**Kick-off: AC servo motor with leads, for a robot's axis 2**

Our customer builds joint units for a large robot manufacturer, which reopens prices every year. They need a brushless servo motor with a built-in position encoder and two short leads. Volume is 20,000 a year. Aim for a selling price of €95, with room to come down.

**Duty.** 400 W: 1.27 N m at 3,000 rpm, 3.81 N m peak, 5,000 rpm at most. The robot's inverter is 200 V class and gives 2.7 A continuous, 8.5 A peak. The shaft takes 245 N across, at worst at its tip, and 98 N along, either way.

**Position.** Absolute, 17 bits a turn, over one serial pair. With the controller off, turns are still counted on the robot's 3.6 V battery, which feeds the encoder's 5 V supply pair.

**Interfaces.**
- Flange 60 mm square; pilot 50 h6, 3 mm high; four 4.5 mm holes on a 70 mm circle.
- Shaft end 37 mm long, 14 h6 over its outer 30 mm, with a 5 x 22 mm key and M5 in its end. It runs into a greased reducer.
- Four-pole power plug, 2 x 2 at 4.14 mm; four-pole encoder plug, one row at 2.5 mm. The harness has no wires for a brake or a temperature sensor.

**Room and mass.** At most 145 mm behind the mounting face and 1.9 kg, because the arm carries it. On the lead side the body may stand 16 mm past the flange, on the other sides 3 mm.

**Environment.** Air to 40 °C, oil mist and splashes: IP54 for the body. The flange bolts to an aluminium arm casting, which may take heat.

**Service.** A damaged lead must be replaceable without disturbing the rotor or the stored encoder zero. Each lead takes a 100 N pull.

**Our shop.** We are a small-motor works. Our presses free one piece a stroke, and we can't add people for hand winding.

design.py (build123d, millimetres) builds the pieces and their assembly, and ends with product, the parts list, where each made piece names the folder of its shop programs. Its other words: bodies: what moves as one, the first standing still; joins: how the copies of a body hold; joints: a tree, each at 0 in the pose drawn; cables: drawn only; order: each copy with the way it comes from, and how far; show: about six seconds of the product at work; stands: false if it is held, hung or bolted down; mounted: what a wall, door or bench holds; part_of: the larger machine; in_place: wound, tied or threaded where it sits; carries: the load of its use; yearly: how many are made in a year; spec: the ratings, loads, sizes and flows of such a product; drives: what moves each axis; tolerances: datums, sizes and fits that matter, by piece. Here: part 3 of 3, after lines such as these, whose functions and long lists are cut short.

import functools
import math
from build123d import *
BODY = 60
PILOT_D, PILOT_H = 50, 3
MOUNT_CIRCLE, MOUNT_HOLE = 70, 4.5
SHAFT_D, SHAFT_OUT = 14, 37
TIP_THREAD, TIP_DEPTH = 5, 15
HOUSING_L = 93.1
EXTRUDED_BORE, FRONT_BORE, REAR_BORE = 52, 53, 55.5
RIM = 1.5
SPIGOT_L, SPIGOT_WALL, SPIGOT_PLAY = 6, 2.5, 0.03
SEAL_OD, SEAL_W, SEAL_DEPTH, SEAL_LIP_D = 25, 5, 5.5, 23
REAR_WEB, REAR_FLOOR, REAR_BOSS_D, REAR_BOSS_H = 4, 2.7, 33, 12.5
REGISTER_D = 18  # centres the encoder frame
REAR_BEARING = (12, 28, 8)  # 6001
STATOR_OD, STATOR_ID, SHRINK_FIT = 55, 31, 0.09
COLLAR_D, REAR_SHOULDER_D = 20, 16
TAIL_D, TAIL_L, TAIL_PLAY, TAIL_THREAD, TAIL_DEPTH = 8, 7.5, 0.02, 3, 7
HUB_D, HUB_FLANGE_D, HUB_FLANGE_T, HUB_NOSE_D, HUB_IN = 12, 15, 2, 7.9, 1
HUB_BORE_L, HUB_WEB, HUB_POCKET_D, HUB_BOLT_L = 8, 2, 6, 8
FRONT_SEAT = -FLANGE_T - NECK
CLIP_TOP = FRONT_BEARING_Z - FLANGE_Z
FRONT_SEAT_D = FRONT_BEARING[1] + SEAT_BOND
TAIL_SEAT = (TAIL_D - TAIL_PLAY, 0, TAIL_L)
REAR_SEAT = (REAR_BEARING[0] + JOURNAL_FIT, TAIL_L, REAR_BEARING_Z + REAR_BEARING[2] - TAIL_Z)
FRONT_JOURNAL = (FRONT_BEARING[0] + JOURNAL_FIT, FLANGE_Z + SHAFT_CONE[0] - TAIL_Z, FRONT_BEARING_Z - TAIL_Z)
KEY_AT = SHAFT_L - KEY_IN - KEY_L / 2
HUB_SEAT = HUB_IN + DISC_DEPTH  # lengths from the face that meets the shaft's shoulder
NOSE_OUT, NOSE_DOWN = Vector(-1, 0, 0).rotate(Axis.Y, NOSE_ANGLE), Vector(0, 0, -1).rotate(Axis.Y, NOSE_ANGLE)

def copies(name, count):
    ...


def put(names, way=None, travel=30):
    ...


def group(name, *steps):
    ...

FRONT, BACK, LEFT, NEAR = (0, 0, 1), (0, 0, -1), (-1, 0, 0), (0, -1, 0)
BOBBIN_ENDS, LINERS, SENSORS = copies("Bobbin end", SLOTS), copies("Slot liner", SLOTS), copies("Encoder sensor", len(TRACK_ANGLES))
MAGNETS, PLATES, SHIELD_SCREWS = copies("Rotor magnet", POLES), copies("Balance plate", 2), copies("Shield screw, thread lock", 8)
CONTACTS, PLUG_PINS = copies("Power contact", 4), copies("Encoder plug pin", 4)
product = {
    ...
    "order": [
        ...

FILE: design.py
        group("rear end", put("Rear shield-1"), put("Shim-1", FRONT, 15), put("Wave washer-1", FRONT, 15), put("Bearing O-ring-1", FRONT, 10), put("Rear O-ring-1", FRONT, 15)),
        # The disc is centred on the hub's bore under a microscope before its glue is cured
        group("disc and hub", put("Encoder hub-1"), put("Encoder disc-1", BACK, 8), put("Counter magnet-1", BACK, 8)),
        group("reader", put("Encoder board-1"), put(SENSORS, FRONT, 8), put("Board socket-1", BACK, 8)),
        group("cover", put("Encoder cover-1"), put("Encoder screen-1", FRONT), put("Cable clamp-1", NOSE_OUT, 12), put("Encoder grommet-1", NOSE_OUT, 10),
              put("Cable plate-1", NOSE_OUT, 10), put(copies("Plate screw", 2), NOSE_OUT, 10), put("Cover gasket-1", FRONT, 10)),
        put("Housing-1"), put("@wound stator", BACK, 85), {"put": ["Stator resin-1"], "in_place": "poured"}, put("Spring pin-1", BACK, 12),
        put("@front end", FRONT, 105), put(SHIELD_SCREWS[:4], FRONT, 15), put("@rear end", BACK, 25), put(SHIELD_SCREWS[4:], BACK, 15),
        # The power lead comes with its plug, lug, clamp and grommet on it
        put("Cap gasket-1", LEFT, 10), put("Stator plug-1", LEFT, 15), put("Earth lug-1", LEFT, 10), put("Lock washer-1", LEFT, 10), put("Earth screw-1", LEFT, 15),
        put(["Power grommet-1", "Cable clamp-2"], LEFT, 15), put("Power cap-1", LEFT, 15), put(copies("Cap screw, thread lock", 2), LEFT, 20),
        put("Encoder frame-1", BACK, 12), put("Gap shim-1", BACK, 20), put("@disc and hub", BACK, 20), put("Hub bolt, thread lock-1", BACK, 15),
        put("@reader", BACK, 10), put(copies("Encoder screw, thread lock", 2), BACK, 25), put("Board plug-1", LEFT, 6),
        put("@cover", BACK), put(copies("Cover screw, thread lock", 4), BACK, 35),
        # On the test stand the shaft is driven, and the board stores the disc's zero against the phase voltage; again whenever the hub has been off
        put("Shaft seal-1", FRONT, 45), put("Key-1", NEAR, 10), put(["Warning label-1", "Type label-1"], NEAR, 10),
        # Sleeves are slid along their leads and shrunk, and contacts crimped on and pushed into their plugs from behind
        put(["Power sleeve-1", "Encoder sleeve-1"], NEAR, 20), put(["Power plug-1", *CONTACTS], NEAR, 20), put(["Encoder plug-1", *PLUG_PINS], NEAR, 20),
    ],
    "show": [{"move": {"shaft": 180}, "seconds": 1}, {"move": {"shaft": -90}, "seconds": 1.2},
             {"move": {"shaft": 990}, "seconds": 2.8, "steady": True}, {"move": {"shaft": 1080}, "seconds": 1}],
    "carries": [{"on": ["Shaft-1"], "newtons": 245, "way": [1, 0, 0]}, {"on": ["Shaft-1"], "newtons": 98}],
    "tolerances": {
        "Housing": {"general": "ISO 2768-mK", "datums": [[BODY / 2 - 1, 0, HOUSING_L], [FRONT_BORE / 2, 0, HOUSING_L - 5]],
                    "features": [{"at": [0, 0, HOUSING_L - 5], "d": FRONT_BORE, "size": "H7"},
                                 {"at": [0, 0, 3], "d": REAR_BORE, "size": "H7", "position": 0.03},
                                 {"at": [0, 0, HOUSING_L / 2], "d": STATOR_OD - SHRINK_FIT, "size": "JS7", "position": 0.03},
                                 {"at": [BODY / 2 - 1, 0, 0], "place": 0.05}]},
        "Front shield": {"general": "ISO 2768-mK", "datums": [[BODY / 2 - 2, 0, 0], [PILOT_D / 2, 0, 1]],
                         "features": [{"at": [PILOT_D / 2, 0, 1], "size": "h6"},
                                      {"at": [(FRONT_BORE - SPIGOT_PLAY) / 2, 0, FRONT_SEAT - 1], "size": "js7", "position": 0.03},
                                      {"at": [0, 0, CLIP_TOP + 5], "d": FRONT_SEAT_D, "size": "JS7", "position": 0.03, "ra": 1.6},
                                      {"at": [0, 0, 0], "d": SEAL_OD, "size": "H8"}]},
        "Rear shield": {"general": "ISO 2768-mK", "datums": [[BODY / 2 - 1, 0, RIM], [(REAR_BORE - SPIGOT_PLAY) / 2, 0, RIM + 1]],
                        "features": [{"at": [(REAR_BORE - SPIGOT_PLAY) / 2, 0, RIM + 1], "size": "js7"},
                                     {"at": [0, 0, REAR_BOSS_H - 2], "d": REAR_BEARING[1], "size": "H6", "position": 0.03, "ra": 0.8},
                                     {"at": [0, 0, REAR_FLOOR / 2], "d": REGISTER_D, "size": "H8", "position": 0.03}]},
        "Shaft": {"general": "ISO 2768-mK", "datums": [[FRONT_JOURNAL[0] / 2, 0, FRONT_JOURNAL[2] + 5], [COLLAR_D / 2 - 1, 0, FRONT_JOURNAL[2]]],
                  "features": [{"at": [SHAFT_D / 2, 0, KEY_AT], "size": "h6", "position": 0.02, "ra": 0.8},
                               {"at": [FRONT_JOURNAL[0] / 2, 0, FRONT_JOURNAL[2] + 5], "size": "js5", "ra": 0.4},  # with JOURNAL_FIT, k5
                               {"at": [REAR_SEAT[0] / 2, 0, REAR_SEAT[2] - 5], "size": "js5", "position": 0.01, "ra": 0.4},
                               {"at": [TAIL_SEAT[0] / 2, 0, TAIL_L / 2], "size": "js6", "position": 0.01, "ra": 0.8}]},
        "Encoder hub": {"general": "ISO 2768-fH", "datums": [[HUB_D / 2 - 1, 0, 0], [TAIL_D / 2, 0, -HUB_BORE_L / 2]],
                        "features": [{"at": [0, 0, -HUB_BORE_L / 2], "d": TAIL_D, "size": "H7"}, {"at": [HUB_FLANGE_D / 2 - 1, 0, -HUB_SEAT], "place": 0.03}]},
    },
    "spec": {
        "grams": 1685, "volts": 200, "watts": 400, "rpm": 3000,
        "ip": 54, "ambient": 85,  # estimates: the body without its open plugs, and the air round the boards at rated load
        "mates": [["Front shield-1", f"PCD {MOUNT_CIRCLE}"], ["Shaft-1", f"M{TIP_THREAD}"]],
        "loads": [{"joint": "shaft", "newton_metres": 3.81}],
    },
}
